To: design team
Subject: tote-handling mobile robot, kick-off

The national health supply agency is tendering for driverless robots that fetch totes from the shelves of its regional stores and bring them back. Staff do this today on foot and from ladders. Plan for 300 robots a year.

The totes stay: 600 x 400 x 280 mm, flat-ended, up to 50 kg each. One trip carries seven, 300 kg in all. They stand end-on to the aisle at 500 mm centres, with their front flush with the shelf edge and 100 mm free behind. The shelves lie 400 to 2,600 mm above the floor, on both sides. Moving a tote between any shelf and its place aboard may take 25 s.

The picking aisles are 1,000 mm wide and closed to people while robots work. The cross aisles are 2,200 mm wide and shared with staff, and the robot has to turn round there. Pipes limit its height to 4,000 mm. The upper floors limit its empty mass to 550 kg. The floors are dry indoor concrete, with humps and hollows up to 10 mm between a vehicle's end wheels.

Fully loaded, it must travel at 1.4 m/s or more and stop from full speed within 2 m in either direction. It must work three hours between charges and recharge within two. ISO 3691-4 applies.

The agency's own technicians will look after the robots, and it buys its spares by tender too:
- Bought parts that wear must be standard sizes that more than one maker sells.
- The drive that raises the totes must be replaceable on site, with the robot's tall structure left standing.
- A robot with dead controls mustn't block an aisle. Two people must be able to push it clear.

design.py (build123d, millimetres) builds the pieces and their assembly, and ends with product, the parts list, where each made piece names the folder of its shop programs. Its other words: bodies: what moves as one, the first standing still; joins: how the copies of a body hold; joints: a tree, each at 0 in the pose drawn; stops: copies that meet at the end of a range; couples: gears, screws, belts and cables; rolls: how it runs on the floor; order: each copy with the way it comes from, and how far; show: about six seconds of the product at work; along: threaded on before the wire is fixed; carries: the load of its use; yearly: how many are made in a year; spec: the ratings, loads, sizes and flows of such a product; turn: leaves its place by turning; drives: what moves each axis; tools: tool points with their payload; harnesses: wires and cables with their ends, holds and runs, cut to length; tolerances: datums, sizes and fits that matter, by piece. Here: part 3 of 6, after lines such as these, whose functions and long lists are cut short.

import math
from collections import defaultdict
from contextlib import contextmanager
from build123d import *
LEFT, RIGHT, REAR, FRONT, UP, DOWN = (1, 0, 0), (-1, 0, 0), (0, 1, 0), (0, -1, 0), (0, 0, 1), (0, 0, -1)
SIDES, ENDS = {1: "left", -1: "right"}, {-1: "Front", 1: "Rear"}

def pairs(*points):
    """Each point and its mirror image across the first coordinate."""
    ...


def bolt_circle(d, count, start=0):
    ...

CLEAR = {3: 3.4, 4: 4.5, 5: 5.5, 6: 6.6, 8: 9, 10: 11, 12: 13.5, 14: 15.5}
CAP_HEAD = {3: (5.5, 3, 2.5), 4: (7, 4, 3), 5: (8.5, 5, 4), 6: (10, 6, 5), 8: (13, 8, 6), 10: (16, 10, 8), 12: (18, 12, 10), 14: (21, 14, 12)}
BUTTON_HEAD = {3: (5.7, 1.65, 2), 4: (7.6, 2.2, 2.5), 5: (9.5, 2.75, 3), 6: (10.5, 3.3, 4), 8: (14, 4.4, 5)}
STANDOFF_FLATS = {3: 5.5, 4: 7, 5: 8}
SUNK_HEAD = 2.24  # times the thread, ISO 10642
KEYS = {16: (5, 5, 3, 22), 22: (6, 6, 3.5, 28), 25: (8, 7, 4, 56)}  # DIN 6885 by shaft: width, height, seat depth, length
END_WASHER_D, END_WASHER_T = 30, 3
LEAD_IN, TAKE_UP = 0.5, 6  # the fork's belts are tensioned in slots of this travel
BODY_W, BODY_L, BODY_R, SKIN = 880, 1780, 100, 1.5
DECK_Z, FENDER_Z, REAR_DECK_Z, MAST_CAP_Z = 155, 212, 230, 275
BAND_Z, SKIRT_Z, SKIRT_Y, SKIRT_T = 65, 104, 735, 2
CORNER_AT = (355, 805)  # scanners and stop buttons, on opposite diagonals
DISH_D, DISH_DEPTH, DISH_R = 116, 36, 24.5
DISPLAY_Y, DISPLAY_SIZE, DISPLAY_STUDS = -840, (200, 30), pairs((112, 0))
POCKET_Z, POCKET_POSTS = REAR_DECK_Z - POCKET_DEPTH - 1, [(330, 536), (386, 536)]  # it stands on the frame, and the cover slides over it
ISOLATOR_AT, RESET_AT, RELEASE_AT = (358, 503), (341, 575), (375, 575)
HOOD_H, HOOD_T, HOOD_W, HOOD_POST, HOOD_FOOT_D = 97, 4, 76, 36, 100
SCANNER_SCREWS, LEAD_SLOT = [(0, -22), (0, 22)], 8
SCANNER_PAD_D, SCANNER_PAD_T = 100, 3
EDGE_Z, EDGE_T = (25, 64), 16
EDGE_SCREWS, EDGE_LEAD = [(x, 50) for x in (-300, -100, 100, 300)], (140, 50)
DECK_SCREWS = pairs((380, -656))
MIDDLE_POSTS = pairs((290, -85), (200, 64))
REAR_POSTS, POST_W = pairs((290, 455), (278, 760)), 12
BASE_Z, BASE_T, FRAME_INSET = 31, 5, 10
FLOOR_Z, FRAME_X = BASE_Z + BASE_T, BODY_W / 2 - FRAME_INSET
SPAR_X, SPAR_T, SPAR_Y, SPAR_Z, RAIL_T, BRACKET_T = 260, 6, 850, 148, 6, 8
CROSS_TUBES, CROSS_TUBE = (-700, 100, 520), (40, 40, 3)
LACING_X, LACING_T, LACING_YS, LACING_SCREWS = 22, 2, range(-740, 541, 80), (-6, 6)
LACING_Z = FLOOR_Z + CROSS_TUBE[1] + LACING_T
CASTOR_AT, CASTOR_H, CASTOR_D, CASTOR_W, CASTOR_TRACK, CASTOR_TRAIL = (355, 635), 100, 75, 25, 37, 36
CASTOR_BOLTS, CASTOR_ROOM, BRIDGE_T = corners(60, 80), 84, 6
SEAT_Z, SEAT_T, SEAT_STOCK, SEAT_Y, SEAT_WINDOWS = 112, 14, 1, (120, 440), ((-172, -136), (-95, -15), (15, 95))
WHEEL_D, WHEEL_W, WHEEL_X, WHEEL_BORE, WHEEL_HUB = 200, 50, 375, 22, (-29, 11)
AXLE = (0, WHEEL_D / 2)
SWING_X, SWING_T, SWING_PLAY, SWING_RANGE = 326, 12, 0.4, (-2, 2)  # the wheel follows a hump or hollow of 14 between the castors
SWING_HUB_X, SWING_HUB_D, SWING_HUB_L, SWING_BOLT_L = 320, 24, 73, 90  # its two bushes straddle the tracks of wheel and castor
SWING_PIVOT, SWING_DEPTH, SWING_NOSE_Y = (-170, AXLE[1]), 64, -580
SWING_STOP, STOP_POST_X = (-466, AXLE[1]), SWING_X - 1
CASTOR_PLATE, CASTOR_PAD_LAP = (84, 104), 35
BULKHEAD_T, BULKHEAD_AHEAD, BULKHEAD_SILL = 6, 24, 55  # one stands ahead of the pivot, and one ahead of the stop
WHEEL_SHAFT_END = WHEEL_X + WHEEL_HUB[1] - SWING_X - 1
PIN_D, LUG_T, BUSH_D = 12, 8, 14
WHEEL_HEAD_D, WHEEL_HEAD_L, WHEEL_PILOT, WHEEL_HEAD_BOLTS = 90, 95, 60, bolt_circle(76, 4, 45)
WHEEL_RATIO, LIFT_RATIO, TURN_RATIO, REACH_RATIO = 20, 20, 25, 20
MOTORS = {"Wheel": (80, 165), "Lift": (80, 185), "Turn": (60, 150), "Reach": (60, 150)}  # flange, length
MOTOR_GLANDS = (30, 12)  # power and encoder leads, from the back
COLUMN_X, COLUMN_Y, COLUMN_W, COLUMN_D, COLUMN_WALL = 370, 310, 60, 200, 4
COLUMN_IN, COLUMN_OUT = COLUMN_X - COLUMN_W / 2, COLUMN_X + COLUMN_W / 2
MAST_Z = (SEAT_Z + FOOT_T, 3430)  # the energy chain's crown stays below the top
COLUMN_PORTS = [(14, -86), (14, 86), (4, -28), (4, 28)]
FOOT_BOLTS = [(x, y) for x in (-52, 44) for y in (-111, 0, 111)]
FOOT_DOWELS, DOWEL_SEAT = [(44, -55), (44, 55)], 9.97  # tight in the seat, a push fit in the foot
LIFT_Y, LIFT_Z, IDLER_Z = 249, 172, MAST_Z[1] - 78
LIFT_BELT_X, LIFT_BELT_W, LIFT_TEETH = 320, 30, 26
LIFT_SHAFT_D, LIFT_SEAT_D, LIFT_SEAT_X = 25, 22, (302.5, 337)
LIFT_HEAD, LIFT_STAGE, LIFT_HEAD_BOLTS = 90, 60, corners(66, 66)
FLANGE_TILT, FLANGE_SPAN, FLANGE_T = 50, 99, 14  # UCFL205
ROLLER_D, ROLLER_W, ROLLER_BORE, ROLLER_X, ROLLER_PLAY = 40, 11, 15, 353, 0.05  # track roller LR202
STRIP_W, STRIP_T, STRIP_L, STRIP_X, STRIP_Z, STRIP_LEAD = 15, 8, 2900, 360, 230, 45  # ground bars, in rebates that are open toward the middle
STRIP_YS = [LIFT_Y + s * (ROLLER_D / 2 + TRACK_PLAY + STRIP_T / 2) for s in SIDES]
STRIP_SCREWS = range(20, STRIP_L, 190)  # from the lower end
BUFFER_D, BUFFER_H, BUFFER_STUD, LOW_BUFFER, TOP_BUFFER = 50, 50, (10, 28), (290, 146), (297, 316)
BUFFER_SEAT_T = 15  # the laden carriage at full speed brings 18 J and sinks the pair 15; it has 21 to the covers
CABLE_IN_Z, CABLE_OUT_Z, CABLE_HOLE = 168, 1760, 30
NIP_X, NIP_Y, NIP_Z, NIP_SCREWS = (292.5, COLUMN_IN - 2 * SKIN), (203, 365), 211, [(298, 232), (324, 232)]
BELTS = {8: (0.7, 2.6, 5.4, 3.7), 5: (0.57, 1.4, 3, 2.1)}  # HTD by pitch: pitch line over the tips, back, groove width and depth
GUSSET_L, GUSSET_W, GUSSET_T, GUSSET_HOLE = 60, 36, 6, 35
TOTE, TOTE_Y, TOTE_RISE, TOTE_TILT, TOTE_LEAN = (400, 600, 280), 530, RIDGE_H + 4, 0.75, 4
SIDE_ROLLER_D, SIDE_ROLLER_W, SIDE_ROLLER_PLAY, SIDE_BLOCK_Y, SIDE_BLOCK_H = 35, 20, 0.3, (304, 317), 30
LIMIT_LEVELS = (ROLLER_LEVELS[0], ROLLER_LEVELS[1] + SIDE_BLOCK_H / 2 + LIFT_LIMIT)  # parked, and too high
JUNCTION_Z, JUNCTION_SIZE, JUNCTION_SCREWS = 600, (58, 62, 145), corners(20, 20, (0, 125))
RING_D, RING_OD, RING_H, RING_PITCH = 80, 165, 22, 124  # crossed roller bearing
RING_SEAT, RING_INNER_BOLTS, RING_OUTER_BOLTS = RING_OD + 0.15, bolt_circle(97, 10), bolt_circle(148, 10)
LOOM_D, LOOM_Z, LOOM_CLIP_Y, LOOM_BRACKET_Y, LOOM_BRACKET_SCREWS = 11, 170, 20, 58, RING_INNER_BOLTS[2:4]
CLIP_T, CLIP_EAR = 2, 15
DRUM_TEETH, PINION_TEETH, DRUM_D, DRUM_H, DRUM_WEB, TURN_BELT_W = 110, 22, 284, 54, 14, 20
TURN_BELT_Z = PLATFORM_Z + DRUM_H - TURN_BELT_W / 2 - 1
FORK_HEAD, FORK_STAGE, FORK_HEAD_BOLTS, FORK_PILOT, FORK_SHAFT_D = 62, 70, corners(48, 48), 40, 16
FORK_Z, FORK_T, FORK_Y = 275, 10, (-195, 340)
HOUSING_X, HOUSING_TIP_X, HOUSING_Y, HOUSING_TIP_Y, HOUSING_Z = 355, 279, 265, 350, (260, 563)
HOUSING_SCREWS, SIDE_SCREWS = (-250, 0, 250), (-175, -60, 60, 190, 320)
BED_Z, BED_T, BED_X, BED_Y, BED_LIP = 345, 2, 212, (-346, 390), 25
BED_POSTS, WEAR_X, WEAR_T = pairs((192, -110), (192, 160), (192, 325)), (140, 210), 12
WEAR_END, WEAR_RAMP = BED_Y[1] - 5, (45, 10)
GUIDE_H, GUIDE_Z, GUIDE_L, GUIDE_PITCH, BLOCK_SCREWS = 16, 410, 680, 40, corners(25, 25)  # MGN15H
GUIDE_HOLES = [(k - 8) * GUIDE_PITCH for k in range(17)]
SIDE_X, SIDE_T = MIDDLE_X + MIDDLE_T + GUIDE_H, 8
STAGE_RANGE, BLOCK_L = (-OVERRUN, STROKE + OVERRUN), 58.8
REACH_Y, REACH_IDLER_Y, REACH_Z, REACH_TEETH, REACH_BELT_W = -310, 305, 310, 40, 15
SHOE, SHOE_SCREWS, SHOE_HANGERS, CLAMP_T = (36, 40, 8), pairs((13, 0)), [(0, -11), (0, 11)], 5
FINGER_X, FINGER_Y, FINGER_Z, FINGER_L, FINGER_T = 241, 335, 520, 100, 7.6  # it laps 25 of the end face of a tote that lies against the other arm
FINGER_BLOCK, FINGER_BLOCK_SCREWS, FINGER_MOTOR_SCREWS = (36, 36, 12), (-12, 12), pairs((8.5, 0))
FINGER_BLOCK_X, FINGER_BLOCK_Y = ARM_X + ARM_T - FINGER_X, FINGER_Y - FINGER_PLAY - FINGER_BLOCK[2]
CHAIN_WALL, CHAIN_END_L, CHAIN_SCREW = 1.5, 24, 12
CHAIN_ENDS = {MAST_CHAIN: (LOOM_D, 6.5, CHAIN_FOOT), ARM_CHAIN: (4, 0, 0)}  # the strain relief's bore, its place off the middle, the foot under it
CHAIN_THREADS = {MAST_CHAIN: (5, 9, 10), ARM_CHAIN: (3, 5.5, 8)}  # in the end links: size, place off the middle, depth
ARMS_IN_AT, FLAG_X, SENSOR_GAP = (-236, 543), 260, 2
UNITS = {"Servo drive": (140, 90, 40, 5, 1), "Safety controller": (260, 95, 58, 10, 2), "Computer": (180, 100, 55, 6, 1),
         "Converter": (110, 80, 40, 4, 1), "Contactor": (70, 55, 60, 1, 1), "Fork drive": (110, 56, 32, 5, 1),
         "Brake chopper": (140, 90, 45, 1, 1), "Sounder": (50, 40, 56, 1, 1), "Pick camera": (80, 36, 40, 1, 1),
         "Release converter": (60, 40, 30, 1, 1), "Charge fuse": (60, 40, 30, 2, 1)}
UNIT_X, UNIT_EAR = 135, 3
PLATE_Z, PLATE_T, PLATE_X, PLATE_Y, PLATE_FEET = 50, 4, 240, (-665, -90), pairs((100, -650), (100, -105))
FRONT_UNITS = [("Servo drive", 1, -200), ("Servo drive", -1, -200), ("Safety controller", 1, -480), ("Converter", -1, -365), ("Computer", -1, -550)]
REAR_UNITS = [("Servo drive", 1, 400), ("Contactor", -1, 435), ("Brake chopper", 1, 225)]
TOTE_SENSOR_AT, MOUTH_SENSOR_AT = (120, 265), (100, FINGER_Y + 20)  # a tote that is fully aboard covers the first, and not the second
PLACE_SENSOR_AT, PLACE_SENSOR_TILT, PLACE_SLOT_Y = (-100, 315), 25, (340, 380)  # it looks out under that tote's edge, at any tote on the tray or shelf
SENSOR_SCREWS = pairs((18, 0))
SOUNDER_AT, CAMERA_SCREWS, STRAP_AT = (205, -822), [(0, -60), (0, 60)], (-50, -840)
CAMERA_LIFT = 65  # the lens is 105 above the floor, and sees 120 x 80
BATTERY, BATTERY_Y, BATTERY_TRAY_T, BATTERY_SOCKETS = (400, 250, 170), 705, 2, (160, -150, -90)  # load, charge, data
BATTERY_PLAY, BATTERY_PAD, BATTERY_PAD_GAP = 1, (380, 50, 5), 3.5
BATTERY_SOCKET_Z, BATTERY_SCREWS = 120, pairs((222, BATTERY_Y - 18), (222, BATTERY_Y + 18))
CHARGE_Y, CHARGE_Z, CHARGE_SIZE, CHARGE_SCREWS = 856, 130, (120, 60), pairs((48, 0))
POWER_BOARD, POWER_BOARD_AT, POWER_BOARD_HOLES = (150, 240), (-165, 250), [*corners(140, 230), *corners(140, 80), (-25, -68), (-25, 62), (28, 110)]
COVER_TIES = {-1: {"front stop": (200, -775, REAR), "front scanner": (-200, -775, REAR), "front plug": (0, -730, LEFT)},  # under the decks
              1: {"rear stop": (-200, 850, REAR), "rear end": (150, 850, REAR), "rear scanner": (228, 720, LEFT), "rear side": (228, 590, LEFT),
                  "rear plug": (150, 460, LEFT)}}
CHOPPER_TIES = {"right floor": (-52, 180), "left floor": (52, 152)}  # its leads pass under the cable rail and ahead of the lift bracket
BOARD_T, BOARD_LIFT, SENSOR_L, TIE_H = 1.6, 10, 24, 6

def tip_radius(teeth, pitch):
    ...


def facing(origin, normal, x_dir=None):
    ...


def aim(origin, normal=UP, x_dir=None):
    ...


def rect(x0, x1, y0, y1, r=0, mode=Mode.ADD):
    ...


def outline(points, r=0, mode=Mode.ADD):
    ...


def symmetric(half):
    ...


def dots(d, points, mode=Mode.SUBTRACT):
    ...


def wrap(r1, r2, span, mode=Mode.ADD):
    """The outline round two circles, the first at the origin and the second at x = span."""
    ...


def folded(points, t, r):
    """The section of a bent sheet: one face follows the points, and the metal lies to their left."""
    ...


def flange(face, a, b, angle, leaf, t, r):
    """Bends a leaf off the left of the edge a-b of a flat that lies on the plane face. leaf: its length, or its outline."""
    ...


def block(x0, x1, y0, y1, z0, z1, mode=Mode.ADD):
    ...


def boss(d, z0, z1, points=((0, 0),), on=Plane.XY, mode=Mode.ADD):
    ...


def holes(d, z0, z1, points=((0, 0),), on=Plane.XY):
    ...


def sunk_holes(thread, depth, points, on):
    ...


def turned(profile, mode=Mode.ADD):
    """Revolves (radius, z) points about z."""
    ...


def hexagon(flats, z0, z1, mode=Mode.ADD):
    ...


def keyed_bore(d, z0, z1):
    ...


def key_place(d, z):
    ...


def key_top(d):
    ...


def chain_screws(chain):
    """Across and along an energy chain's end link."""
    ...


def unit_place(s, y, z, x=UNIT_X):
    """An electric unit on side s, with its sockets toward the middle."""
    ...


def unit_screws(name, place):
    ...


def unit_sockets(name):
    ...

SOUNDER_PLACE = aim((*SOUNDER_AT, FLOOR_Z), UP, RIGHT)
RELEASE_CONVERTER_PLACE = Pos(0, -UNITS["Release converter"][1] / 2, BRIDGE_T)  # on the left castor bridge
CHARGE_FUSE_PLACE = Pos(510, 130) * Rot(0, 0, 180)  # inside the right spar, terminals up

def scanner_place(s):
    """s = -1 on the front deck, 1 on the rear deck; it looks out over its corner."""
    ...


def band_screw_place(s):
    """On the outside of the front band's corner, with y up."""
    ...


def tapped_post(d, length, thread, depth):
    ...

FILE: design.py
def make_housing():
    """Its flat side lies on z = 0, outside down; x runs along the fork."""
    dy, dx = HOUSING_TIP_Y - HOUSING_Y, HOUSING_X - HOUSING_TIP_X
    x, y, deep = HOUSING_Y - 1, (HOUSING_Z[1] - HOUSING_Z[0]) / 2 - 2 * SKIN, HOUSING_X - SIDE_X - 2 * SKIN
    span = 2 * x - 4
    lid = [(0, 0), (span, 0), (span, 2), (span + 7, 2), (span + dy + 2, dx - 3), (span + dy + 2, deep), (-dy - 2, deep), (-dy - 2, dx - 3), (-7, 2), (0, 2)]
    slant = math.hypot(dx, dy) - 1
    wing = [(0, 0), (2 * y, 0), (2 * y, 3), (2 * y + 1, 3), (2 * y + 1, slant), (-1, slant), (-1, 3), (0, 3)]
    with BuildPart() as part:
        block(-x, x, -y, y, 0, SKIN)
        for s in SIDES:
            flange(Plane.XY, (s * x, s * y), (s * x, -s * y), round(math.degrees(math.atan2(dx, dy))), wing, SKIN, SKIN)
            flange(Plane.XY, (s * (2 - x), s * y), (s * (x - 2), s * y), 90, lid, SKIN, SKIN)
        holes(CLEAR[4], -2 * y, 2 * y, [(k, HOUSING_X - SIDE_X - SIDE_T / 2) for k in HOUSING_SCREWS], Plane.XZ)
    return part.part


def make_bed():
    t = BED_T
    x, y0, y1, floor = BED_X - 2 * t, BED_Y[0] + 2 * t, BED_Y[1] - 2 * t, Plane.XY.offset(-t)
    with BuildPart() as part:
        block(-x, x, y0, y1, -t, 0)
        for a, b in (((-x, y0 + 2), (-x, y1 - 2)), ((2 - x, y1), (x - 2, y1)), ((x, y1 - 2), (x, y0 + 2)), ((x - 2, y0), (2 - x, y0))):
            flange(floor, a, b, -90, BED_LIP - 2 * t, t, t)
        holes(CLEAR[5], -t, 0, BED_POSTS)
        with BuildSketch():  # the sensors' windows
            dots(18, [TOTE_SENSOR_AT, MOUTH_SENSOR_AT], Mode.ADD)
            rect(PLACE_SENSOR_AT[0] - 9, PLACE_SENSOR_AT[0] + 9, *PLACE_SLOT_Y, 6)
        extrude(amount=-t, mode=Mode.SUBTRACT)
    return part.part


def make_bed_post():
    return tapped_post(14, BED_Z - BED_T - FORK_Z, 5, 14)


def wear_strip(s):
    """A stacking foot 360 wide keeps 20 on each strip, with the tote against either arm."""
    with BuildPart() as part:
        with BuildSketch():
            rect(s * WEAR_X[0], s * WEAR_X[1], BED_Y[0] + 40, WEAR_END, 8)
        extrude(amount=-WEAR_T)
        with BuildSketch(Plane.YZ):  # lead-in for the tote
            outline([(WEAR_END - WEAR_RAMP[0], 0), (WEAR_END, -WEAR_RAMP[1]), (WEAR_END, 0)])
        extrude(amount=BED_X, both=True, mode=Mode.SUBTRACT)
        sunk_holes(5, WEAR_T, BED_POSTS[s < 0::2], Plane.XY)
    return part.part


def make_left_wear_strip():
    return wear_strip(1)


def make_right_wear_strip():
    return wear_strip(-1)


# ---------------------------------------------------------------- Standard parts

def shank(d, length):
    return [(0, -length), (0.4 * d, -length), (d / 2, 0.1 * d - length)]


def make_cap_screw(d, length):
    head, h, key = CAP_HEAD[d]
    with BuildPart() as part:
        turned([*shank(d, length), (d / 2, 0), (head / 2, 0), (head / 2, 0.9 * h), (head / 2 - 0.1 * h, h), (0, h)])
        hexagon(key, 0.45 * h, h, Mode.SUBTRACT)
    return part.part


def make_button_screw(d, length):
    head, h, key = BUTTON_HEAD[d]
    with BuildPart() as part:
        turned([*shank(d, length), (d / 2, 0), (head / 2, 0), (head / 2, 0.2 * h), (0.42 * head, 0.65 * h), (0.28 * head, h), (0, h)])
        hexagon(key, 0.3 * h, h, Mode.SUBTRACT)
    return part.part


def make_sunk_screw(d, length):
    r = SUNK_HEAD * d / 2
    with BuildPart() as part:
        turned([*shank(d, length), (d / 2, d / 2 - r), (r, 0), (0, 0)])
        hexagon(BUTTON_HEAD[d][2], -0.4 * d, 0, Mode.SUBTRACT)
    return part.part


def make_set_screw(d, length):
    with BuildPart() as part:
        turned([*shank(d, length), (d / 2, 0), (0, 0)])
        hexagon(d / 2, -d / 2, 0, Mode.SUBTRACT)
    return part.part


def make_shoulder_screw():
    r = PIN_D / 2 - 0.015
    with BuildPart() as part:
        turned([*shank(10, SWING_BOLT_L + 16), (5, -SWING_BOLT_L), (r, -SWING_BOLT_L), (r, 0), (9, 0), (9, 8), (8, 9), (0, 9)])
        hexagon(6, 4, 9, Mode.SUBTRACT)
    return part.part


def make_nut(d, thin=False):
    flats, h = {4: (7, 3.2), 5: (8, 4.7), 8: (13, 6.8), 10: (16, 8.4), 12: (18, 10.8), 14: (21, 12.8)}[d]
    with BuildPart() as part:
        hexagon(flats, 0, d / 2 if thin else h)
        holes(d, 0, h)
    return part.part


def make_ring(bore, outside, width):
    with BuildPart() as part:
        boss(outside, 0, width)
        holes(bore, 0, width)
    return part.part


def make_dowel(d, length):
    with BuildPart() as part:
        boss(d, 0, length)
        chamfer(part.edges().filter_by(GeomType.CIRCLE), LEAD_IN)
    return part.part


def make_clip(groove, outside, t, mouth):
    with BuildPart() as part:
        boss(outside, 0, t)
        holes(groove, 0, t)
        block(0, outside, -mouth / 2, mouth / 2, 0, t, Mode.SUBTRACT)
    return part.part


def parallel_key(d):
    width, height, _, length = KEYS[d]
    with BuildPart() as part:
        with BuildSketch():
            SlotOverall(length, width)
        extrude(amount=height)
    return part.part


def make_standoff(d, length):
    with BuildPart() as part:
        hexagon(STANDOFF_FLATS[d], 0, length)
        boss(d, -6, 0)
        holes(d, length - 8, length)
    return part.part


def make_clinch_stud():
    with BuildPart() as part:
        turned([(0, 0), (2, 0), (2, 9.5), (1.5, 10), (0, 10)])
    return part.part


def make_slot_nut():
    with BuildPart() as part:
        with BuildSketch(Plane.YZ):
            outline(symmetric([(3.9, 2), (3.9, 0), (9.5, 0), (9.5, -2.8), (6.3, -6)]))
        extrude(amount=11, both=True)
        holes(8, -6, 2)
    return part.part


def make_gusset():
    with BuildPart() as part:
        with BuildSketch(Plane.XZ):
            outline([(0, 0), (GUSSET_L, 0), (GUSSET_L, GUSSET_T), (GUSSET_T, GUSSET_L), (0, GUSSET_L)])
        extrude(amount=GUSSET_W / 2, both=True)
        block(GUSSET_T, GUSSET_L, 4 - GUSSET_W / 2, GUSSET_W / 2 - 4, GUSSET_T, GUSSET_L, Mode.SUBTRACT)
        holes(CLEAR[8], 0, GUSSET_T, [(GUSSET_HOLE, 0)])
        holes(CLEAR[8], 0, GUSSET_T, [(0, GUSSET_HOLE)], Plane.YZ)
    return part.part


def make_buffer(d, height, thread, stud):
    with BuildPart() as part:
        boss(d, 0, height)
        fillet(part.edges().sort_by(Axis.Z)[-1], 2)
        boss(thread, -stud, 0)
    return part.part


def make_grommet(hole, wall):
    r = hole / 2
    with BuildPart() as part:
        turned([(r - 1, -1.5), (r + 2, -1.5), (r + 2, 0), (r, 0), (r, wall), (r + 1, wall), (r + 1, wall + 1.5), (r - 1, wall + 1.5), (r - 2, wall), (r - 2, 0)])
    return part.part


# ---------------------------------------------------------------- Bought drive parts

def make_motor(axis):
    """Servo with its encoder (and brake) under the back cap; the flange lies on z = 0."""
    size, length = MOTORS[axis]
    with BuildPart() as part:
        block(-size / 2, size / 2, -size / 2, size / 2, -length, -8)
        chamfer(part.edges().filter_by(Axis.Z), size / 7)
        with BuildSketch():
            RectangleRounded(size, size, 5)
        extrude(amount=-8)
        boss(13, size / 2, size / 2 + 6, [(0, z - length) for z in MOTOR_GLANDS], Plane.YZ)
        holes(14.1, 15 - length, 0)
        holes(size / 2 + 1, 59.5 - length, -19.5)
    return part.part


def make_rotor(axis, nose):
    size, length = MOTORS[axis]
    with BuildPart() as part:
        boss(14, 16 - length, nose)
        boss(size / 2, 60 - length, -20)
    return part.part

def make_wheel_gearhead():
    with BuildPart() as part:
        boss(WHEEL_HEAD_D, 15 - WHEEL_HEAD_L, 0)
        boss(WHEEL_PILOT - 0.03, 0, 8)
        with BuildSketch(Plane.XY.offset(-WHEEL_HEAD_L)):
            RectangleRounded(MOTORS["Wheel"][0], MOTORS["Wheel"][0], 5)
        extrude(amount=15)
        holes(14.1, -WHEEL_HEAD_L, 0)
        holes(30.1, -30, 8)
        holes(64.2, -60.1, -24.9)
        holes(6, -12, 0, WHEEL_HEAD_BOLTS)
    return part.part


def make_wheel_output():
    shoulder, end = WHEEL_X + WHEEL_HUB[0] - SWING_X, WHEEL_SHAFT_END
    key = key_place(WHEEL_BORE, (shoulder + end) / 2) * parallel_key(WHEEL_BORE)
    with BuildPart() as part:
        boss(64, -60, -25)  # planet carrier
        holes(14.2, -60, -35)
        boss(30, -25, shoulder)
        boss(WHEEL_BORE - 0.02, shoulder, end)
        add(key)
        holes(8, end - 18, end)
    return part.part


def make_angle_gearhead(size, stage, flange_size, sleeve, bolts, thread, pilot=0):
    """The output runs along z, the mounting face looks down, and the motor comes from +x."""
    h = size / 2
    with BuildPart() as part:
        Box(size, size, size)
        chamfer(part.edges(), 2)
        boss(flange_size - 2, h, h + stage, on=Plane.YZ)
        with BuildSketch(Plane.YZ.offset(h + stage)):
            RectangleRounded(flange_size, flange_size, 5)
        extrude(amount=-12)
        if pilot:
            boss(pilot - 0.03, -h - 5, -h)
        holes(sleeve + 0.1, -h - 5, h)
        holes(size - 7.8, 7, 16.1)
        holes(14.1, 0, h + stage, on=Plane.YZ)
        holes(thread, -h, 14 - h, bolts)
    return part.part


def make_hollow_output(size, sleeve, bore):
    with BuildPart() as part:
        boss(sleeve, -size / 2, size / 2)
        boss(size - 8, 7.1, 16)  # crown wheel
        keyed_bore(bore, -size / 2, size / 2)
    return part.part


def make_turn_output():
    belt = TURN_BELT_Z - FORK_Z - FORK_HEAD / 2
    key = key_place(FORK_SHAFT_D, belt) * parallel_key(FORK_SHAFT_D)
    with BuildPart() as part:
        boss(26, belt + TURN_BELT_W / 2 + 2.5, FORK_HEAD / 2)
        boss(FORK_HEAD - 8, 7.1, 16)  # crown wheel
        boss(FORK_SHAFT_D - 0.02, belt - 23, 0)
        add(key)
    return part.part


def make_pulley(teeth, pitch, belt, bore, hub=0, keyed=True):
    """Flanged HTD pulley about the middle of its belt; the hub, with a set screw along y, lies below. Without a hub, the screw is over the key."""
    tip, (_, back, width, depth), h = tip_radius(teeth, pitch), BELTS[pitch], belt / 2 + 1
    with BuildPart() as part:
        with BuildSketch():
            Circle(tip)
            with PolarLocations(tip - depth + width / 2, teeth):
                Circle(width / 2, mode=Mode.SUBTRACT)
        extrude(amount=h, both=True)
        for s in SIDES:
            boss(2 * (tip + back + 0.5), s * h, s * (h + 1.5))
        if hub:
            boss(hub, -h - 11.5, -h)
            holes(5, -hub, 0, [(0, -h - 6.5)], Plane.XZ)
        elif keyed:
            holes(5, 0, tip, on=Plane.YZ)
        if keyed:
            keyed_bore(bore, -h - 12, h + 2)
        else:
            holes(bore + 0.1, -h - 2, h + 2)
            holes(bore + 4.1, 2.95 - h, h - 2.95)  # its ball races
    return part.part


def make_idler_sleeve(belt, outside, bore, z0, z1, foot=0):
    with BuildPart() as part:
        boss(outside, z0, z1)
        boss(outside + 4, 2 - belt / 2, belt / 2 - 2)
        if foot:
            boss(foot, z0, -belt / 2 - 3)
        holes(bore, z0, z1)
    return part.part


def make_belt(pitch, width, teeth, other_teeth, span):
    """An open belt whose two ends are clamped; drawn as the closed band of its back, without teeth"""
    r1, r2, back = tip_radius(teeth, pitch), tip_radius(other_teeth, pitch), BELTS[pitch][1]
    with BuildPart() as part:
        with BuildSketch():
            wrap(r1 + back, r2 + back, span)
            wrap(r1, r2, span, Mode.SUBTRACT)
        extrude(amount=width / 2, both=True)
    return part.part


def make_clamp_plate():
    """Its two lands seat on the shoe, so the screws clamp metal and can't crush the belt."""
    back, half = BELTS[5][1], (REACH_BELT_W + 1) / 2
    with BuildPart() as part:
        block(-SHOE[0] / 2, SHOE[0] / 2, -SHOE[1] / 2, SHOE[1] / 2, -back, CLAMP_T)
        block(-half, half, -SHOE[1], SHOE[1], -back, 0, Mode.SUBTRACT)
        with GridLocations(1, 5, 1, SHOE[1] // 5):
            Box(REACH_BELT_W + 1, BELTS[5][2], 2 * BELTS[5][3], mode=Mode.SUBTRACT)
        holes(4, -back, CLAMP_T, SHOE_SCREWS)
    return part.part


def make_flange_bearing():
    with BuildPart() as part:
        with BuildSketch():
            with PolarLocations(0, 2):
                wrap(33.5, 15.5, FLANGE_SPAN / 2)
            dots(16, pairs((FLANGE_SPAN / 2, 0)))
        extrude(amount=FLANGE_T)
        boss(62, 0, 27)
        holes(33.8, 0, 27)
        holes(42.1, 11.9, 20.1)
    return part.part


def make_flange_bearing_ring():
    with BuildPart() as part:
        boss(33.7, 1.7, 35.8)
        boss(42, 12, 20)  # the row of balls
        holes(LIFT_SHAFT_D, 0, 36)
        holes(5, -20, 0, [(0, 31.5)], Plane.XZ)  # one of its two set screws
    return part.part


def make_turn_bearing_outer():
    p, c = RING_PITCH / 2 + 0.1, RING_H / 2
    with BuildPart() as part:
        turned([(p, 0), (RING_OD / 2 - 1, 0), (RING_OD / 2, 1), (RING_OD / 2, RING_H), (p, RING_H), (p, c + 6), (p + 6, c), (p, c - 6)])
        holes(CLEAR[5], 0, RING_H, RING_OUTER_BOLTS)
        holes(9.5, RING_H - 5.4, RING_H, RING_OUTER_BOLTS)
    return part.part


def make_turn_bearing_inner():
    p, c = RING_PITCH / 2, RING_H / 2
    with BuildPart() as part:
        turned([(RING_D / 2, 0), (p, 0), (p, c - 6), (p + 6, c), (p, c + 6), (p, RING_H), (RING_D / 2 + 1, RING_H), (RING_D / 2, RING_H - 1)])
        holes(5, 0, RING_H, RING_INNER_BOLTS)
    return part.part


def make_roller():
    with BuildPart() as part:
        boss(ROLLER_D, 0, ROLLER_W)
        holes(21.6, 0, ROLLER_W)
        holes(28.1, 2.45, ROLLER_W - 2.45)
    return part.part


def make_roller_ring():
    with BuildPart() as part:
        boss(21.5, 0, ROLLER_W)
        boss(28, 2.5, ROLLER_W - 2.5)  # the row of balls
        holes(ROLLER_BORE, 0, ROLLER_W)
    return part.part


def make_side_roller():
    with BuildPart() as part:
        boss(SIDE_ROLLER_D, 1, SIDE_ROLLER_W + 1)
        holes(18.1, 1, SIDE_ROLLER_W + 1)
        holes(22.1, 3.95, SIDE_ROLLER_W - 1.95)
    return part.part


def make_side_roller_stud():
    """Turning it sets the play; its throw of 1 isn't drawn"""
    with BuildPart() as part:
        boss(12, -25, -12)
        boss(11.98, -12, 0)
        boss(18, 0, SIDE_ROLLER_W + 1.5)
        boss(22, 4, SIDE_ROLLER_W - 2)  # the row of needles
        hexagon(6, SIDE_ROLLER_W - 3, SIDE_ROLLER_W + 1.5, Mode.SUBTRACT)
    return part.part


def guide_section(play):
    w, waist = 7.5 + play, 6.3 + play
    outline(symmetric([(w, 0), (w, 5.5), (waist, 6.7), (w, 7.9), (w, 10 + play)]))


def make_guide_rail():
    with BuildPart() as part:
        with BuildSketch(Plane.YZ):
            guide_section(0)
        extrude(amount=GUIDE_L / 2, both=True)
        holes(3.5, 0, 10, [(x, 0) for x in GUIDE_HOLES])
        holes(6, 5.5, 10, [(x, 0) for x in GUIDE_HOLES])
    return part.part


def make_guide_block():
    with BuildPart() as part:
        block(-21.7, 21.7, -16, 16, 4, GUIDE_H)
        block(-BLOCK_L / 2, BLOCK_L / 2, -15.5, 15.5, 4, GUIDE_H - 0.5)  # end caps and wipers
        with BuildSketch(Plane.YZ):
            guide_section(0.05)
        extrude(amount=30, both=True, mode=Mode.SUBTRACT)
        holes(3, GUIDE_H - 5, GUIDE_H, BLOCK_SCREWS)
    return part.part


def make_wheel_centre():
    (z0, z1), h, r = WHEEL_HUB, WHEEL_W / 2, WHEEL_D / 2 - 15
    with BuildPart() as part:
        turned([(0, z0), (24, z0), (26, -8), (r - 9, -8), (r - 6, -h), (r, -h), (r, h), (r - 6, h), (r - 9, 2), (26, 2), (24, z1), (0, z1)])
        keyed_bore(WHEEL_BORE, z0, z1)
        holes(26, -h, h, bolt_circle(104, 6))
    return part.part


def make_tyre():
    with BuildPart() as part:
        boss(WHEEL_D, -WHEEL_W / 2, WHEEL_W / 2)
        fillet(part.edges().filter_by(GeomType.CIRCLE), 5)
        holes(WHEEL_D - 30, -WHEEL_W, WHEEL_W)
    return part.part


def make_castor_plate():
    with BuildPart() as part:
        with BuildSketch():
            RectangleRounded(*CASTOR_PLATE, 8)
            dots(8, CASTOR_BOLTS)
        extrude(amount=-8)
        boss(40, -14, -8)
        boss(52, -17, -12)  # swivel race
    return part.part


def make_castor_fork():
    """One blade between two wheels, which roll against each other as it swivels."""
    axle, hubs = (CASTOR_TRAIL, CASTOR_D / 2 - CASTOR_H), (CASTOR_TRACK + CASTOR_W) / 2 + 2
    with BuildPart() as part:
        with BuildSketch(Plane.YZ):
            outline([(-24, -19), (axle[0] - 10, axle[1] - 12), (axle[0] + 13, axle[1] - 12), (32, -19)], 2)
        extrude(amount=(CASTOR_TRACK - CASTOR_W) / 2 - 2, both=True)
        boss(72, -21, -8.5)
        holes(40.2, -14, -8)
        holes(52.2, -17.1, -11.9)
        boss(12, -hubs, hubs, [axle], Plane.YZ)
        for s in SIDES:
            boss(20, s * hubs, s * (hubs + 4), [axle], Plane.YZ)
    return part.part


def make_castor_wheel():
    with BuildPart() as part:
        boss(CASTOR_D, -CASTOR_W / 2, CASTOR_W / 2)
        fillet(part.edges().filter_by(GeomType.CIRCLE), 4)
        boss(30, -CASTOR_W / 2 - 1.9, CASTOR_W / 2 + 1.9)
        holes(12.1, -CASTOR_W, CASTOR_W)
    return part.part


def make_finger_servo():
    with BuildPart() as part:
        boss(25, -28, 0)
        boss(24, -72, -28)
        holes(6.1, -10, 0)
        holes(10.1, -14.05, -8.95)
        holes(3, -6, 0, FINGER_MOTOR_SCREWS)
    return part.part


def make_finger_shaft():
    end = FINGER_Y + FINGER_T - FINGER_BLOCK_Y
    with BuildPart() as part:
        boss(5.96, -9, end)
        boss(10, -14, -9)
        block(-3, -2.5, -3, 3, end - FINGER_T, end, Mode.SUBTRACT)  # flat for the set screw
    return part.part


def make_energy_chain(chain, lower, upper):
    """About the middle of its bend; the strands run along +x, the lower one at -y."""
    w, h, r, pitch = chain
    reach = max(lower, upper)
    with BuildPart() as part:
        for half, high, mode in ((w / 2, h / 2, Mode.ADD), (w / 2 - CHAIN_WALL, h / 2 - CHAIN_WALL, Mode.SUBTRACT)):
            with BuildSketch():
                wrap(r + high, r + high, reach + r)
                wrap(r - high, r - high, reach + r, Mode.SUBTRACT)
                rect(lower, 2 * reach + r, -2 * r, 0, mode=Mode.SUBTRACT)
                rect(upper, 2 * reach + r, 0, 2 * r, mode=Mode.SUBTRACT)
            extrude(amount=half, both=True, mode=mode)
        gaps = [Pos(x, y) for y, length in ((-r, lower), (r, upper)) for x in range(pitch // 2, int(length) - pitch // 2, pitch)]
        gaps += PolarLocations(r, round(math.pi * r / pitch) - 1, 90 + math.degrees(pitch / r), 180 - 2 * math.degrees(pitch / r), endpoint=True).local_locations
        with Locations(*[g if g.position.X > 0 else g * Rot(0, 0, 90) for g in gaps]):  # openings between the links' cross bars
            Box(pitch / 3, h + 4, w - 2 * CHAIN_WALL, mode=Mode.SUBTRACT)
    return part.part


def make_chain_end(chain):
    """End link with its strain relief; it runs from the chain along +y, and is screwed down on -z."""
    (w, h), (grip, aside, foot), (d, _, depth) = chain[:2], CHAIN_ENDS[chain], CHAIN_THREADS[chain]
    with BuildPart() as part:
        block(-w / 2, w / 2, 0, CHAIN_END_L, -h / 2 - foot, h / 2)
        holes(grip, -CHAIN_END_L, 0, pairs((aside, 0)) if aside else [(0, 0)], Plane.XZ)
        holes(d, 0, depth, chain_screws(chain), Plane.XY.offset(-h / 2 - foot))
    return part.part


# ---------------------------------------------------------------- Bought electric parts

def make_unit(name, fins=True, lens=0, more=()):
    """A cased unit with two ears; its sockets look toward -y."""
    length, depth, height = UNITS[name][:3]
    with BuildPart() as part:
        with BuildSketch():
            rect(-length / 2, length / 2, 0, depth, 2)
        extrude(amount=height)
        block(-length / 2 - 15, length / 2 + 15, depth / 2 - 12, depth / 2 + 12, 0, UNIT_EAR)
        holes(CLEAR[4], 0, UNIT_EAR, unit_screws(name, Pos()))
        with Locations(*[(x, 0, z) for x, z in (*unit_sockets(name), *more)]):
            Box(16, 18, 5, mode=Mode.SUBTRACT)
        if fins:
            with Locations((0, depth / 2, height)), GridLocations(1, 10, 1, int(depth / 10) - 1):
                Box(length, 6, 10, mode=Mode.SUBTRACT)
        if lens:
            holes(lens, -depth, 3 - depth, [(0, height / 2)], Plane.XZ)
    return part.part


def make_battery():
    w, d, h = BATTERY
    with BuildPart() as part:
        block(-w / 2, w / 2, -d / 2, d / 2, 0, h)
        fillet(part.edges(), 5)
        with Locations(*[(x, -d / 2, BATTERY_SOCKET_Z) for x in BATTERY_SOCKETS]):
            Box(16, 18, 5, mode=Mode.SUBTRACT)
        with Locations((BATTERY_SOCKETS[0], -d / 2, BATTERY_SOCKET_Z)):  # SB175
            with GridLocations(28.5, 0, 2, 1):
                Box(26.5, 45, 26, mode=Mode.SUBTRACT)
        with Locations(*[(0, y, h) for y in (-80, 80)]):  # grips
            Box(120, 30, 40, mode=Mode.SUBTRACT)
    return part.part


def make_battery_pad():
    """Drawn free; the strap squeezes it by 30%."""
    w, d, t = BATTERY_PAD
    with BuildPart() as part:
        block(-w / 2, w / 2, -d / 2, d / 2, -t, 0)
    return part.part


def make_charge_block():
    """Its pads lie behind the skin, with a rib between them."""
    deep = BODY_L / 2 - CHARGE_Y - 5
    with BuildPart() as part:
        with BuildSketch():
            RectangleRounded(*CHARGE_SIZE, 4)
            dots(CLEAR[5], CHARGE_SCREWS)
        extrude(amount=deep)
        holes(10, 10, deep, CHARGE_SCREWS)
        for s in SIDES:
            block(s * 8, s * 36, -22, 22, deep, deep + 3)
        block(-3, 3, -26, 26, deep, deep + 5)
    return part.part


def make_floor_camera():
    with BuildPart() as part:
        block(-28, 28, -28, 28, 0, 36)
        block(-12, 12, -68, 68, 0, UNIT_EAR)
        holes(40, 0, 4)  # lens and ring light
        holes(CLEAR[4], 0, UNIT_EAR, CAMERA_SCREWS)
    return part.part


def make_junction_box():
    w, d, h = JUNCTION_SIZE
    with BuildPart() as part:
        block(-w / 2, w / 2, 0, d, 0, h)
        fillet(part.edges().filter_by(Axis.Y), 3)
        holes(4, -7, 0, JUNCTION_SCREWS, Plane.XZ)
    return part.part


def make_tote_sensor():
    with BuildPart() as part:
        block(-10, 10, -10, 10, 0, 60)
        block(-25, 25, -8, 8, 0, UNIT_EAR)
        boss(14, 60, 66)
        holes(CLEAR[4], 0, UNIT_EAR, SENSOR_SCREWS)
    return part.part


def make_place_sensor():
    head = Pos(0, 0, 47) * Rot(PLACE_SENSOR_TILT - 90, 0, 0)
    with BuildPart() as part:
        block(-8, 8, -8, 8, 0, 47)
        block(-25, 25, -8, 8, 0, UNIT_EAR)
        with Locations(head):
            Box(20, 24, 30)
        boss(12, 15, 17, on=Plane(head))
        holes(CLEAR[4], 0, UNIT_EAR, SENSOR_SCREWS)
    return part.part


def make_proximity_sensor():
    with BuildPart() as part:
        boss(12, 0, SENSOR_L)
    return part.part


def make_tie_mount():
    with BuildPart() as part:
        block(-12, 12, -12, 12, 0, 2)
        block(-5, 5, -7, 7, 0, TIE_H)
        block(-6, 6, -3, 3, 2, 4, Mode.SUBTRACT)
    return part.part


def make_loom_clip():
    """About its screw; the bundle runs along x."""
    eye = [(CLIP_EAR, LOOM_D / 2 + CLIP_T)]
    with BuildPart() as part:
        block(-7.5, 7.5, -7, CLIP_EAR, 0, CLIP_T)
        boss(LOOM_D + 2 * CLIP_T, -7.5, 7.5, eye, Plane.YZ)
        holes(LOOM_D, -7.5, 7.5, eye, Plane.YZ)
        holes(CLEAR[5], 0, CLIP_T)
    return part.part


def make_earth_strap():
    with BuildPart() as part:
        with BuildSketch(Plane.YZ):
            folded([(0, -FLOOR_Z), (0, 0), (28, 0)], 1.5, 2)
        extrude(amount=12, both=True)
        holes(CLEAR[5], 0, 1.5, [(0, 18)])
    return part.part


def make_safety_edge():
    (z0, z1), mid = EDGE_Z, sum(EDGE_Z) / 2
    end = BODY_L / 2 - FRAME_INSET
    with BuildPart() as part:
        with BuildLine() as path:
            FilletPolyline((FRAME_X, -SKIRT_Y - 1), (FRAME_X, -end), (-FRAME_X, -end), (-FRAME_X, -SKIRT_Y - 1), radius=BODY_R - FRAME_INSET)
        with BuildSketch(facing((FRAME_X, -SKIRT_Y - 1, 0), FRONT)) as section:
            outline([(0, z0), (EDGE_T - 4, z0), (EDGE_T, mid - 3), (EDGE_T - 5, mid), (EDGE_T, mid + 3), (EDGE_T, z1), (0, z1)])
            fillet(section.vertices().filter_by_position(Axis.X, EDGE_T - 4.5, EDGE_T), 4)
        sweep(path=path.line)
        holes(5, end, end + 7, EDGE_SCREWS, Plane.XZ)
    return part.part


def make_scanner():
    with BuildPart() as part:
        with BuildSketch():
            RectangleRounded(60, 60, 6)
        extrude(amount=36)
        turned([(0, 36), (27, 36), (22, 84), (20, 86), (0, 86)])
        holes(4, 0, 8, SCANNER_SCREWS)
    return part.part


def make_operator(head, height, bar=False):
    """The front of a 22 mm panel switch; the panel's face is z = 0."""
    with BuildPart() as part:
        boss(head, height / 2, height)
        fillet(part.edges().sort_by(Axis.Z)[-1], height / 5)
        if bar:
            for s in SIDES:
                block(s * 5, s * head, -head, head, height / 2 + 3, height, Mode.SUBTRACT)
        boss(29.5, 0, height / 4)
        boss(22, -12, height / 2)
    return part.part


def make_contact_block(width, length, depth):
    with BuildPart() as part:
        boss(30, -14, -SKIN)
        block(-width / 2, width / 2, -length / 2, length / 2, -depth, -14)
        holes(22, -13, 0)
    return part.part


def make_display():
    w, h = DISPLAY_SIZE
    with BuildPart() as part:
        with BuildSketch():
            RectangleRounded(w - 0.6, h - 0.6, 9.7)
        extrude(amount=SKIN + 0.5)
        block(-w / 2 - 20, w / 2 + 20, -h / 2 - 5, h / 2 + 5, -3, 0)
        block(-w / 2, w / 2, -h / 2, h / 2, -18, -3)
        holes(CLEAR[4], -3, 0, DISPLAY_STUDS)
    return part.part


def make_mast_head(d, height):
    """Beacon or aerial on an M16 stem"""
    with BuildPart() as part:
        boss(d, 0, height)
        fillet(part.edges().sort_by(Axis.Z)[-1], d / 3)
        boss(16, -12, 0)
    return part.part


def make_tote():
    w, length, h = TOTE
    with BuildPart() as part:
        with BuildSketch():
            RectangleRounded(w, length, 14)
        extrude(amount=h)
        with BuildSketch(Plane.XY.offset(4)):
            RectangleRounded(w - 30, length - 30, 6)
        extrude(amount=h, mode=Mode.SUBTRACT)
        for s in SIDES:  # panels between the ribs, and hand holes
            for x0, x1 in ((-175, -135), (-125, 125), (135, 175)):
                block(x0, x1, s * (length / 2 - 12), s * length, 14, h - 18, Mode.SUBTRACT)
            for y0, y1 in ((-275, -100), (-90, 90), (100, 275)):
                block(s * (w / 2 - 12), s * w, y0, y1, 14, h - 18, Mode.SUBTRACT)
            block(-60, 60, s * (length / 2 - 20), s * length, h - 60, h - 28, Mode.SUBTRACT)
    return part.part


# ---------------------------------------------------------------- Building it, in order
# Every screw, nut, stud and sensor thread is set with medium-strength locking compound, which is not listed as a join

PLACES, BODIES, MOUNTS, BENCH = defaultdict(list), defaultdict(list), {}, [[]]
JOINS, JOINTS, COUPLES, STOPS, DRIVES, WHEELS = ([] for _ in range(6))


def copy_of(body, name, place):
    PLACES[name].append(place)
    BODIES[body].append(f"{name}-{len(PLACES[name])}")
    return BODIES[body][-1]


def place_of(copy):
    name, _, number = copy.rpartition("-")
    return PLACES[name][int(number) - 1]


def step(copies, way, travel=60, **words):
    """way: where the copies come from, a path of several moves, or how they are laid in place."""
    how = {"in_place": way} if isinstance(way, str) else {"path": way} if isinstance(way, list) else {"from": way, "travel": travel}
    BENCH[-1].append({"put": copies, **(how if BENCH[-1] else {}), **words})
    return copies


def put(body, name, place, way=UP, travel=60, **joins):
    copy = step([copy_of(body, name, place)], way, travel)[0]
    JOINS.extend([copy, other, kind] for kind, others in joins.items() for other in others)
    return copy


def put_all(body, name, places, way=UP, travel=60, **words):
    return step([copy_of(body, name, place) for place in places], way, travel, **words)


def screws(body, name, plane, points, then=None, **words):
    """Screws whose heads bear on the plane. then: a further move, where they come in from the side."""
    way, travel = Plane(plane).z_dir, int(name.rpartition("x")[2]) + 3
    return put_all(body, name, [plane * Pos(p) for p in points], [tuple(way * travel), then] if then else tuple(way), travel, **words)


@contextmanager
def group(name, way=UP, travel=200, **words):
    BENCH.append([])
    yield
    steps = BENCH.pop()
    BENCH[-1].append({"group": name, "steps": steps})
    step(["@" + name], way, travel, **words)


def joint(name, on, place, axis, kind="hinge", moves=None, **words):
    JOINTS.append({"name": name, "type": kind, "on": on, "moves": moves or name, "at": tuple(place.position), "axis": axis, **words})


def level(z, x=0, y=0):
    return Pos(x, y, z)


def wall(s, x, y=0, z=0):
    """An upright plane that looks toward side s; its first coordinate runs along s * y, its second up."""
    return aim((x, y, z), (s, 0, 0), (0, s, 0))


def on_wall(s, points):
    return [(s * y, z) for y, z in points]


def standing(s, x, t, y=0, z=0):
    """A plate drawn in (y, z), from x to x + t off the middle on side s."""
    return aim((x if s > 0 else -x - t, y, z), LEFT)


def lay_on(body, name, plane, points=((0, 0),)):
    """Washers or nuts that bear on the plane."""
    put_all(body, name, [plane * Pos(p) for p in points], tuple(Plane(plane).z_dir), 18)


def end_washer(body, place, turning=True):
    lay_on(body, "End washer", place)
    if turning:
        lay_on(body, "Lock washer", place * level(END_WASHER_T))
    screws(body, "Button screw M8x20" if turning else "Button screw M8x16", place * level(END_WASHER_T + 2 * turning), [(0, 0)])


def gearmotor(axis, body, driven, head, motor, ratio, way, travel):
    """Servo and gearhead go in as one; the rotor turns ratio times for each turn of the output."""
    spin = driven + " rotor"
    case, rotor, _, output = step([copy_of(body, f"{axis} motor", motor), copy_of(spin, f"{axis} rotor", motor),
                                   copy_of(body, f"{axis} gearhead", head), copy_of(driven, f"{axis} output", head)], way, travel)
    joint(spin, body, motor, tuple(Plane(motor).z_dir))
    COUPLES.append({"follows": spin, "drive": driven, "ratio": ratio, "between": [rotor, output], "unit": True})
    return [case, rotor]


def idler(name, body, spin, place, way, travel=60):
    pulley, _ = step([copy_of(spin, name, place), copy_of(body, name + " sleeve", place)], way, travel)
    joint(spin, body, place, UP if Plane(place).z_dir.Z > 0.5 else LEFT)
    return pulley


def belt_couple(follows, drive, between, belt, **words):
    COUPLES.append({"follows": follows, "drive": drive, "between": between, "belt": belt, **words})


def tie_mount(body, name, on, place):
    """The bundle runs along the place's y."""
    MOUNTS[name] = put(body, "Tie mount", place, tuple(Plane(place).z_dir), 12, glue=[on])


def weld_frame():
    c = "chassis"
    base = put(c, "Base plate", level(BASE_Z))
    spars = {s: [put(c, name, standing(s, SPAR_X - SPAR_T, SPAR_T), weld=[base]) for name in ("Front spar", "Spar")] for s in SIDES}
    for y in CROSS_TUBES:
        put(c, "Cross tube", aim((0, y, FLOOR_Z + CROSS_TUBE[1] / 2), LEFT), UP, 200, weld=[spars[s][y > 0] for s in SIDES])
    for s in SIDES:
        rail = put(c, "Side rail", standing(s, FRAME_X, RAIL_T), (s, 0, 0), weld=[base])
        at_pivot, at_stop = [put(c, "Bulkhead", aim((0, y - BULKHEAD_AHEAD - BULKHEAD_T / 2, 0), (0, -s, 0), (s, 0, 0)), UP, 150, weld=[base, spars[s][0], rail])
                             for y, _ in (SWING_PIVOT, SWING_STOP)]
        for x in (SWING_HUB_X - SWING_PLAY - LUG_T, SWING_HUB_X + SWING_HUB_L + SWING_PLAY):
            put(c, "Swing lug", standing(s, x, LUG_T, *SWING_PIVOT), UP, 150, weld=[base, at_pivot])
        put(c, "Stop post", standing(s, STOP_POST_X - SWING_T, SWING_T, *SWING_STOP), UP, 150, weld=[base, at_stop])
        put(c, "Castor bridge", aim((s * CASTOR_AT[0], CASTOR_AT[1], CASTOR_H), UP, (s, 0, 0)), UP, 150, weld=[base, spars[s][1], rail])
        put(c, "Deck arm", aim((*DECK_SCREWS[s < 0], DECK_Z - SKIN), UP, (s, 0, 0)), weld=[spars[s][0]])
        put(c, f"{SIDES[s].title()} mast seat", level(SEAT_Z, s * COLUMN_X, COLUMN_Y), UP, 150, weld=[spars[s][1], rail])
        put(c, "Edge carrier", aim((0, 0, 0), UP, (s, 0, 0)), weld=[base])
        put(c, "Band lug", band_screw_place(s) * level(-SKIN - 0.2), weld=["Edge carrier-1"])
    for name, z, points in (("Deck post", DECK_Z, MIDDLE_POSTS), ("Rear post", REAR_DECK_Z, REAR_POSTS), ("Pocket post", POCKET_Z, POCKET_POSTS)):
        for p in points:
            put(c, name, level(z - SKIN, *p), weld=[base])
    put(c, "Lift bracket", standing(1, LIFT_HEAD / 2, BRACKET_T, LIFT_Y, LIFT_Z), weld=[base])
    put(c, "Charge post", aim((0, CHARGE_Y, CHARGE_Z), FRONT), weld=[base])
    put(c, "Battery tray", level(FLOOR_Z, 0, BATTERY_Y), weld=[base])


def fit_castor(s, end, body, screw, grip):
    name = f"{ENDS[end].lower()} {SIDES[s]}"
    top, swivel = level(CASTOR_H, s * CASTOR_AT[0], end * CASTOR_AT[1]), f"{name} swivel"
    hubs = {f"{name} {twin} castor": top * aim((k * s * CASTOR_TRACK / 2, CASTOR_TRAIL, CASTOR_D / 2 - CASTOR_H), LEFT)
            for k, twin in zip(SIDES, ("outer", "inner"))}
    tyres = [copy_of(wheel, "Castor wheel", hub) for wheel, hub in hubs.items()]
    step([copy_of(body, "Castor plate", top), copy_of(swivel, "Castor fork", top), *tyres], (s, 0, 0), 150)
    screws(body, screw, top * level(grip), CASTOR_BOLTS)
    joint(swivel, body, top, UP)
    for (wheel, hub), tyre in zip(hubs.items(), tyres):
        joint(wheel, swivel, hub, LEFT)
        WHEELS.append([wheel, tyre])


def fit_wheel_unit(s):
    out, side = (s, 0, 0), SIDES[s]
    arm, wheel = f"{side} swing", f"{side} wheel"
    head, hub = wall(s, s * SWING_X, *AXLE), wall(s, s * WHEEL_X, *AXLE)
    nose_first = {"at": (0, -CASTOR_AT[1] - CASTOR_PLATE[1] / 2, CASTOR_H), "axis": LEFT, "angle": 10}  # its pad goes under the deck arm
    with group(f"{side} wheel unit", [(0, 42, 0), (0, 0, 260)], turn=nose_first):
        plate = put(arm, "Swing arm", standing(s, SWING_X, SWING_T, *AXLE))
        put(arm, "Castor pad", aim((s * CASTOR_AT[0], -CASTOR_AT[1], CASTOR_H + SWING_T / 2), (0, 0, s), out), FRONT, weld=[plate])
        pivot = wall(s, s * SWING_HUB_X, *SWING_PIVOT)
        sleeve = put(arm, "Swing hub", pivot, out, weld=[plate])
        put(arm, "Swing bush", pivot, (-s, 0, 0), press=[sleeve])
        put(arm, "Swing bush", pivot * level(SWING_HUB_L - SWING_T), out, press=[sleeve])
        by = gearmotor("Wheel", arm, wheel, head, aim((s * (SWING_X - WHEEL_HEAD_L), *AXLE), out, FRONT), WHEEL_RATIO, (-s, 0, 0), 80)
        screws(arm, "Cap screw M6x20", head * level(SWING_T), WHEEL_HEAD_BOLTS)
        _, tyre = step([copy_of(wheel, "Wheel centre", hub), copy_of(wheel, "Tyre", hub)], out)
        end_washer(wheel, hub * level(WHEEL_HUB[1]))
    lug = pivot * level(SWING_HUB_L + SWING_PLAY + LUG_T)
    put("chassis", "Swing bolt", lug, out, 145)
    put("chassis", "Nut M10", lug * aim((0, 0, -SWING_BOLT_L), DOWN), [(-s * 16.5, 0, 0), (0, 0, 150)])
    stop = screws("chassis", "Cap screw M12x16", wall(s, s * STOP_POST_X, *SWING_STOP), [(0, 0)])
    joint(arm, "chassis", Pos(s * (SWING_X + SWING_T / 2), *SWING_PIVOT), LEFT, range=list(SWING_RANGE))
    joint(wheel, arm, hub, LEFT)
    fit_castor(s, -1, arm, "Cap screw M8x20", SWING_T)
    STOPS.extend({"joint": arm, "at": at, "between": [plate, *stop]} for at in SWING_RANGE)
    DRIVES.append({"joint": wheel, "by": by, "rated": 45, "peak": 130, "speed": 900, "brake": True})  # 2.4 N m x 20; 1.57 m/s
    WHEELS.append([wheel, tyre])


def fit_lift_drive():
    c, shaft = "chassis", "lift shaft"
    head, axis = aim((0, LIFT_Y, LIFT_Z), RIGHT), aim((0, LIFT_Y, LIFT_Z), LEFT)
    seats = {s: wall(s, s * SPAR_X, LIFT_Y, LIFT_Z) for s in SIDES}
    flanges, bolts = {s: seat * Rot(0, 0, s * FLANGE_TILT) for s, seat in seats.items()}, pairs((FLANGE_SPAN / 2, 0))
    with group("lift drive", [(0, 0, 115), (0, 750, 0)]):  # this way is free under the lowest tray, too
        put(shaft, "Lift shaft", axis)
        put(shaft, "Gearhead key", axis * key_place(LIFT_SHAFT_D, 0), REAR)
        by = gearmotor("Lift", c, shaft, head, aim((0, LIFT_Y + LIFT_HEAD / 2 + LIFT_STAGE, LIFT_Z), FRONT), LIFT_RATIO, LEFT, 400)
        for s, seat in seats.items():
            step([copy_of(c, "Flange bearing", flanges[s]), copy_of(shaft, "Flange bearing ring", seat)], (s, 0, 0), 85)
            put(shaft, "Pulley key", axis * key_place(LIFT_SEAT_D, s * LIFT_BELT_X), REAR, 20)
            put(shaft, "Lift pulley", axis * level(s * LIFT_BELT_X), (s, 0, 0), 45)
            screws(shaft, "Set screw M5x12", axis * aim((key_top(LIFT_SEAT_D) + 12, 0, s * LIFT_BELT_X), LEFT), [(0, 0)], (0, 10, 0))
    screws(c, "Cap screw M8x20", axis * level(LIFT_HEAD / 2 + BRACKET_T), LIFT_HEAD_BOLTS)
    for s, seat in seats.items():
        put_all(c, "Nut M14", [flanges[s] * level(FLANGE_T, *p) for p in bolts], [(0, -110, 92)])
        screws(c, "Cap screw M14x35", flanges[s] * aim((0, 0, -SPAR_T), DOWN), bolts)
        screws(shaft, "Set screw M5x6", seat * aim((0, LIFT_SHAFT_D / 2 + 6, 31.5), REAR), [(0, 0)])
    joint(shaft, c, axis, LEFT)
    DRIVES.append({"joint": "lift", "by": by, "rated": 1750, "peak": 3500, "speed": 520, "brake": True})  # 3.2 N m x 20 on a radius of 33; peak at 50 A


def fit_unit(body, name, place):
    put(body, name, place, UP, 120)
    screws(body, "Cap screw M4x8", place * level(UNIT_EAR), unit_screws(name, Pos()))


def fit_board(body, name, place, fixings):
    put_all(body, "Board standoff", [place * Pos(p) for p in fixings], UP, 20)
    put(body, name, place * level(BOARD_LIFT), UP, 120)
    screws(body, "Button screw M3x6", place * level(BOARD_LIFT + BOARD_T), fixings)

def fit_chassis_electrics():
    c, floor = "chassis", level(FLOOR_Z)
    for s in SIDES:
        end = aim((0, 0, 0), UP, (s, 0, 0))
        put(c, "Safety edge", end, (0, -s, 0), 170)
        screws(c, "Button screw M5x8", end * aim((0, FRAME_INSET + 3 - BODY_L / 2, 0), REAR, RIGHT), EDGE_SCREWS)
    put_all(c, "Plate standoff", [level(FLOOR_Z, *p) for p in PLATE_FEET], UP, 20)
    put(c, "Electronics plate", level(PLATE_Z - PLATE_T), UP, 150)
    screws(c, "Button screw M5x10", level(PLATE_Z), PLATE_FEET)
    for z, units in ((PLATE_Z, FRONT_UNITS), (FLOOR_Z, REAR_UNITS)):
        for name, s, y in units:
            fit_unit(c, name, unit_place(s, y, z))
    fit_unit(c, "Sounder", SOUNDER_PLACE)
    fit_unit(c, "Release converter", level(CASTOR_H, *CASTOR_AT) * RELEASE_CONVERTER_PLACE)
    fit_unit(c, "Charge fuse", wall(1, SPAR_T - SPAR_X) * CHARGE_FUSE_PLACE)
    fit_board(c, "Power board", level(FLOOR_Z, *POWER_BOARD_AT), POWER_BOARD_HOLES)
    put_all(c, "Camera standoff", [floor * Pos(p) for p in CAMERA_SCREWS], UP, 20)
    put(c, "Cable rail", level(LACING_Z - LACING_T), UP, 150)
    screws(c, "Button screw M3x6", level(LACING_Z), [(x, y) for x in LACING_SCREWS for y in CROSS_TUBES])
    put(c, "Floor camera", floor * level(CAMERA_LIFT), UP, 150)
    screws(c, "Cap screw M4x8", floor * level(CAMERA_LIFT + UNIT_EAR), CAMERA_SCREWS)
    tie_mount(c, "plate", "Electronics plate-1", level(PLATE_Z, -60, -300))
    tie_mount(c, "tail", "Spar-2", aim((SPAR_T - SPAR_X, 640, 130), LEFT, UP))
    tie_mount(c, "nose", "Base plate-1", aim((150, -762, FLOOR_Z), UP, FRONT))
    for name, (x, y) in CHOPPER_TIES.items():
        tie_mount(c, name, "Base plate-1", aim((x, y, FLOOR_Z), UP, FRONT))
    put(c, "Earth strap", level(FLOOR_Z, *STRAP_AT))
    screws(c, "Button screw M5x8", level(FLOOR_Z + 1.5, *STRAP_AT), [(0, 18)])
    dock = aim((0, CHARGE_Y, CHARGE_Z), REAR)
    put(c, "Charge block", dock, REAR)
    screws(c, "Cap screw M5x16", dock * level(10), CHARGE_SCREWS)


def fit_battery():
    c, floor = "chassis", level(FLOOR_Z)
    put(c, "Battery", level(FLOOR_Z + BATTERY_TRAY_T, 0, BATTERY_Y), UP, 220)
    with group("battery strap", UP, 220):
        strap = put(c, "Battery strap", level(FLOOR_Z, 0, BATTERY_Y))
        put(c, "Battery pad", level(FLOOR_Z + BATTERY_TRAY_T + BATTERY[2] + BATTERY_PAD_GAP, 0, BATTERY_Y), DOWN, 200, glue=[strap])
    screws(c, "Button screw M5x8", floor * level(BATTERY_TRAY_T), BATTERY_SCREWS)
    tie_mount(c, "charge", "Battery strap-1", aim((-BATTERY[0] / 2 - BATTERY_PLAY - BATTERY_TRAY_T, BATTERY_Y, 185), RIGHT, UP))
    with group("switch pocket", UP, 120):
        put(c, "Switch pocket", level(POCKET_Z - SKIN))
        fit_switch("Isolator", level(POCKET_Z, *ISOLATOR_AT))
        fit_switch("Reset button", level(POCKET_Z, *RESET_AT))
        fit_switch("Brake release", level(POCKET_Z, *RELEASE_AT))
    screws(c, "Button screw M5x10", level(POCKET_Z), POCKET_POSTS)


def raise_column(s):
    c, side, foot = "chassis", SIDES[s], aim((s * COLUMN_X, COLUMN_Y, SEAT_Z), DOWN, (s, 0, 0))
    with group(f"{side} column"):
        put(c, f"{side.title()} column", Pos(s * COLUMN_X, COLUMN_Y))
        put(c, "Mast foot", foot, DOWN)
        screws(c, "Cap screw M10x30", foot * level(-11), COLUMN_PORTS)
        for k, y in zip(SIDES, STRIP_YS):  # a spreader holds both against their walls while they are screwed down
            put(c, "Guide strip", aim((s * (STRIP_X - STRIP_W / 2), y, STRIP_Z), UP, (k, 0, 0)), (-s, 0, 0), 40)
            screws(c, "Cap screw M4x22", wall(-s, s * (STRIP_X - STRIP_W), y, STRIP_Z), [(0, z) for z in STRIP_SCREWS])
        put(c, "Column grommet", wall(s, s * COLUMN_IN, COLUMN_Y, CABLE_IN_Z), (-s, 0, 0), 20)
        if s > 0:
            put(c, "Column grommet", wall(-1, COLUMN_OUT, COLUMN_Y, CABLE_OUT_Z), LEFT, 20)
        else:
            put_all(c, "Proximity sensor", [wall(s, SENSOR_GAP - COLUMN_IN, COLUMN_Y, z) for z in LIMIT_LEVELS], LEFT, 30)  # set with thread locker
    top = aim((s * COLUMN_X, COLUMN_Y, MAST_Z[0]), UP, (s, 0, 0))
    for p in FOOT_DOWELS:
        put(c, "Foot dowel", top * level(-32, *p), UP, 40, press=[f"{side.title()} mast seat-1"])
    screws(c, "Cap screw M12x35", top, FOOT_BOLTS)


def fit_buffer_and_guard(s):
    c, seat = "chassis", level(SEAT_Z, s * LOW_BUFFER[0], LOW_BUFFER[1])
    put(c, "Buffer seat", seat)
    put(c, "Lift buffer", seat * level(BUFFER_SEAT_T))
    put(c, f"{SIDES[s].title()} nip guard", Pos(), [(0, 0, 20), (-s * 3, 0, 0), (0, 0, 100), (-s * 30, 0, 0)])
    screws(c, "Button screw M4x6", wall(-s, s * (COLUMN_IN - SKIN)), on_wall(-s, NIP_SCREWS))


def fit_switch(name, place):
    put("chassis", name, place, UP)
    put("chassis", name + " contacts", place, DOWN, 30)


def dish_place(s):
    return level((DECK_Z if s < 0 else REAR_DECK_Z) - SKIN - DISH_DEPTH, -s * CORNER_AT[0], s * CORNER_AT[1])


def pad_place(s):
    return scanner_place(s) * level(-SKIN - SCANNER_PAD_T)


def fit_corners(s, deck):
    c, hood = "chassis", scanner_place(s)
    for name, (x, y, across) in COVER_TIES[s].items():
        tie_mount(c, name, deck, aim((x, y, hood.position.Z - SKIN), DOWN, across))
    fit_switch("Stop button", dish_place(s))
    with group(f"{ENDS[s].lower()} scanner", UP, 120):  # its lead goes down through the deck ahead of it
        put(c, "Scanner hood", hood)
        put(c, "Scanner", hood * level(HOOD_T), tuple(Plane(hood).x_dir), 90)
    screws(c, "Button screw M4x16", hood * aim((0, 0, -SKIN - SCANNER_PAD_T), DOWN), SCANNER_SCREWS)
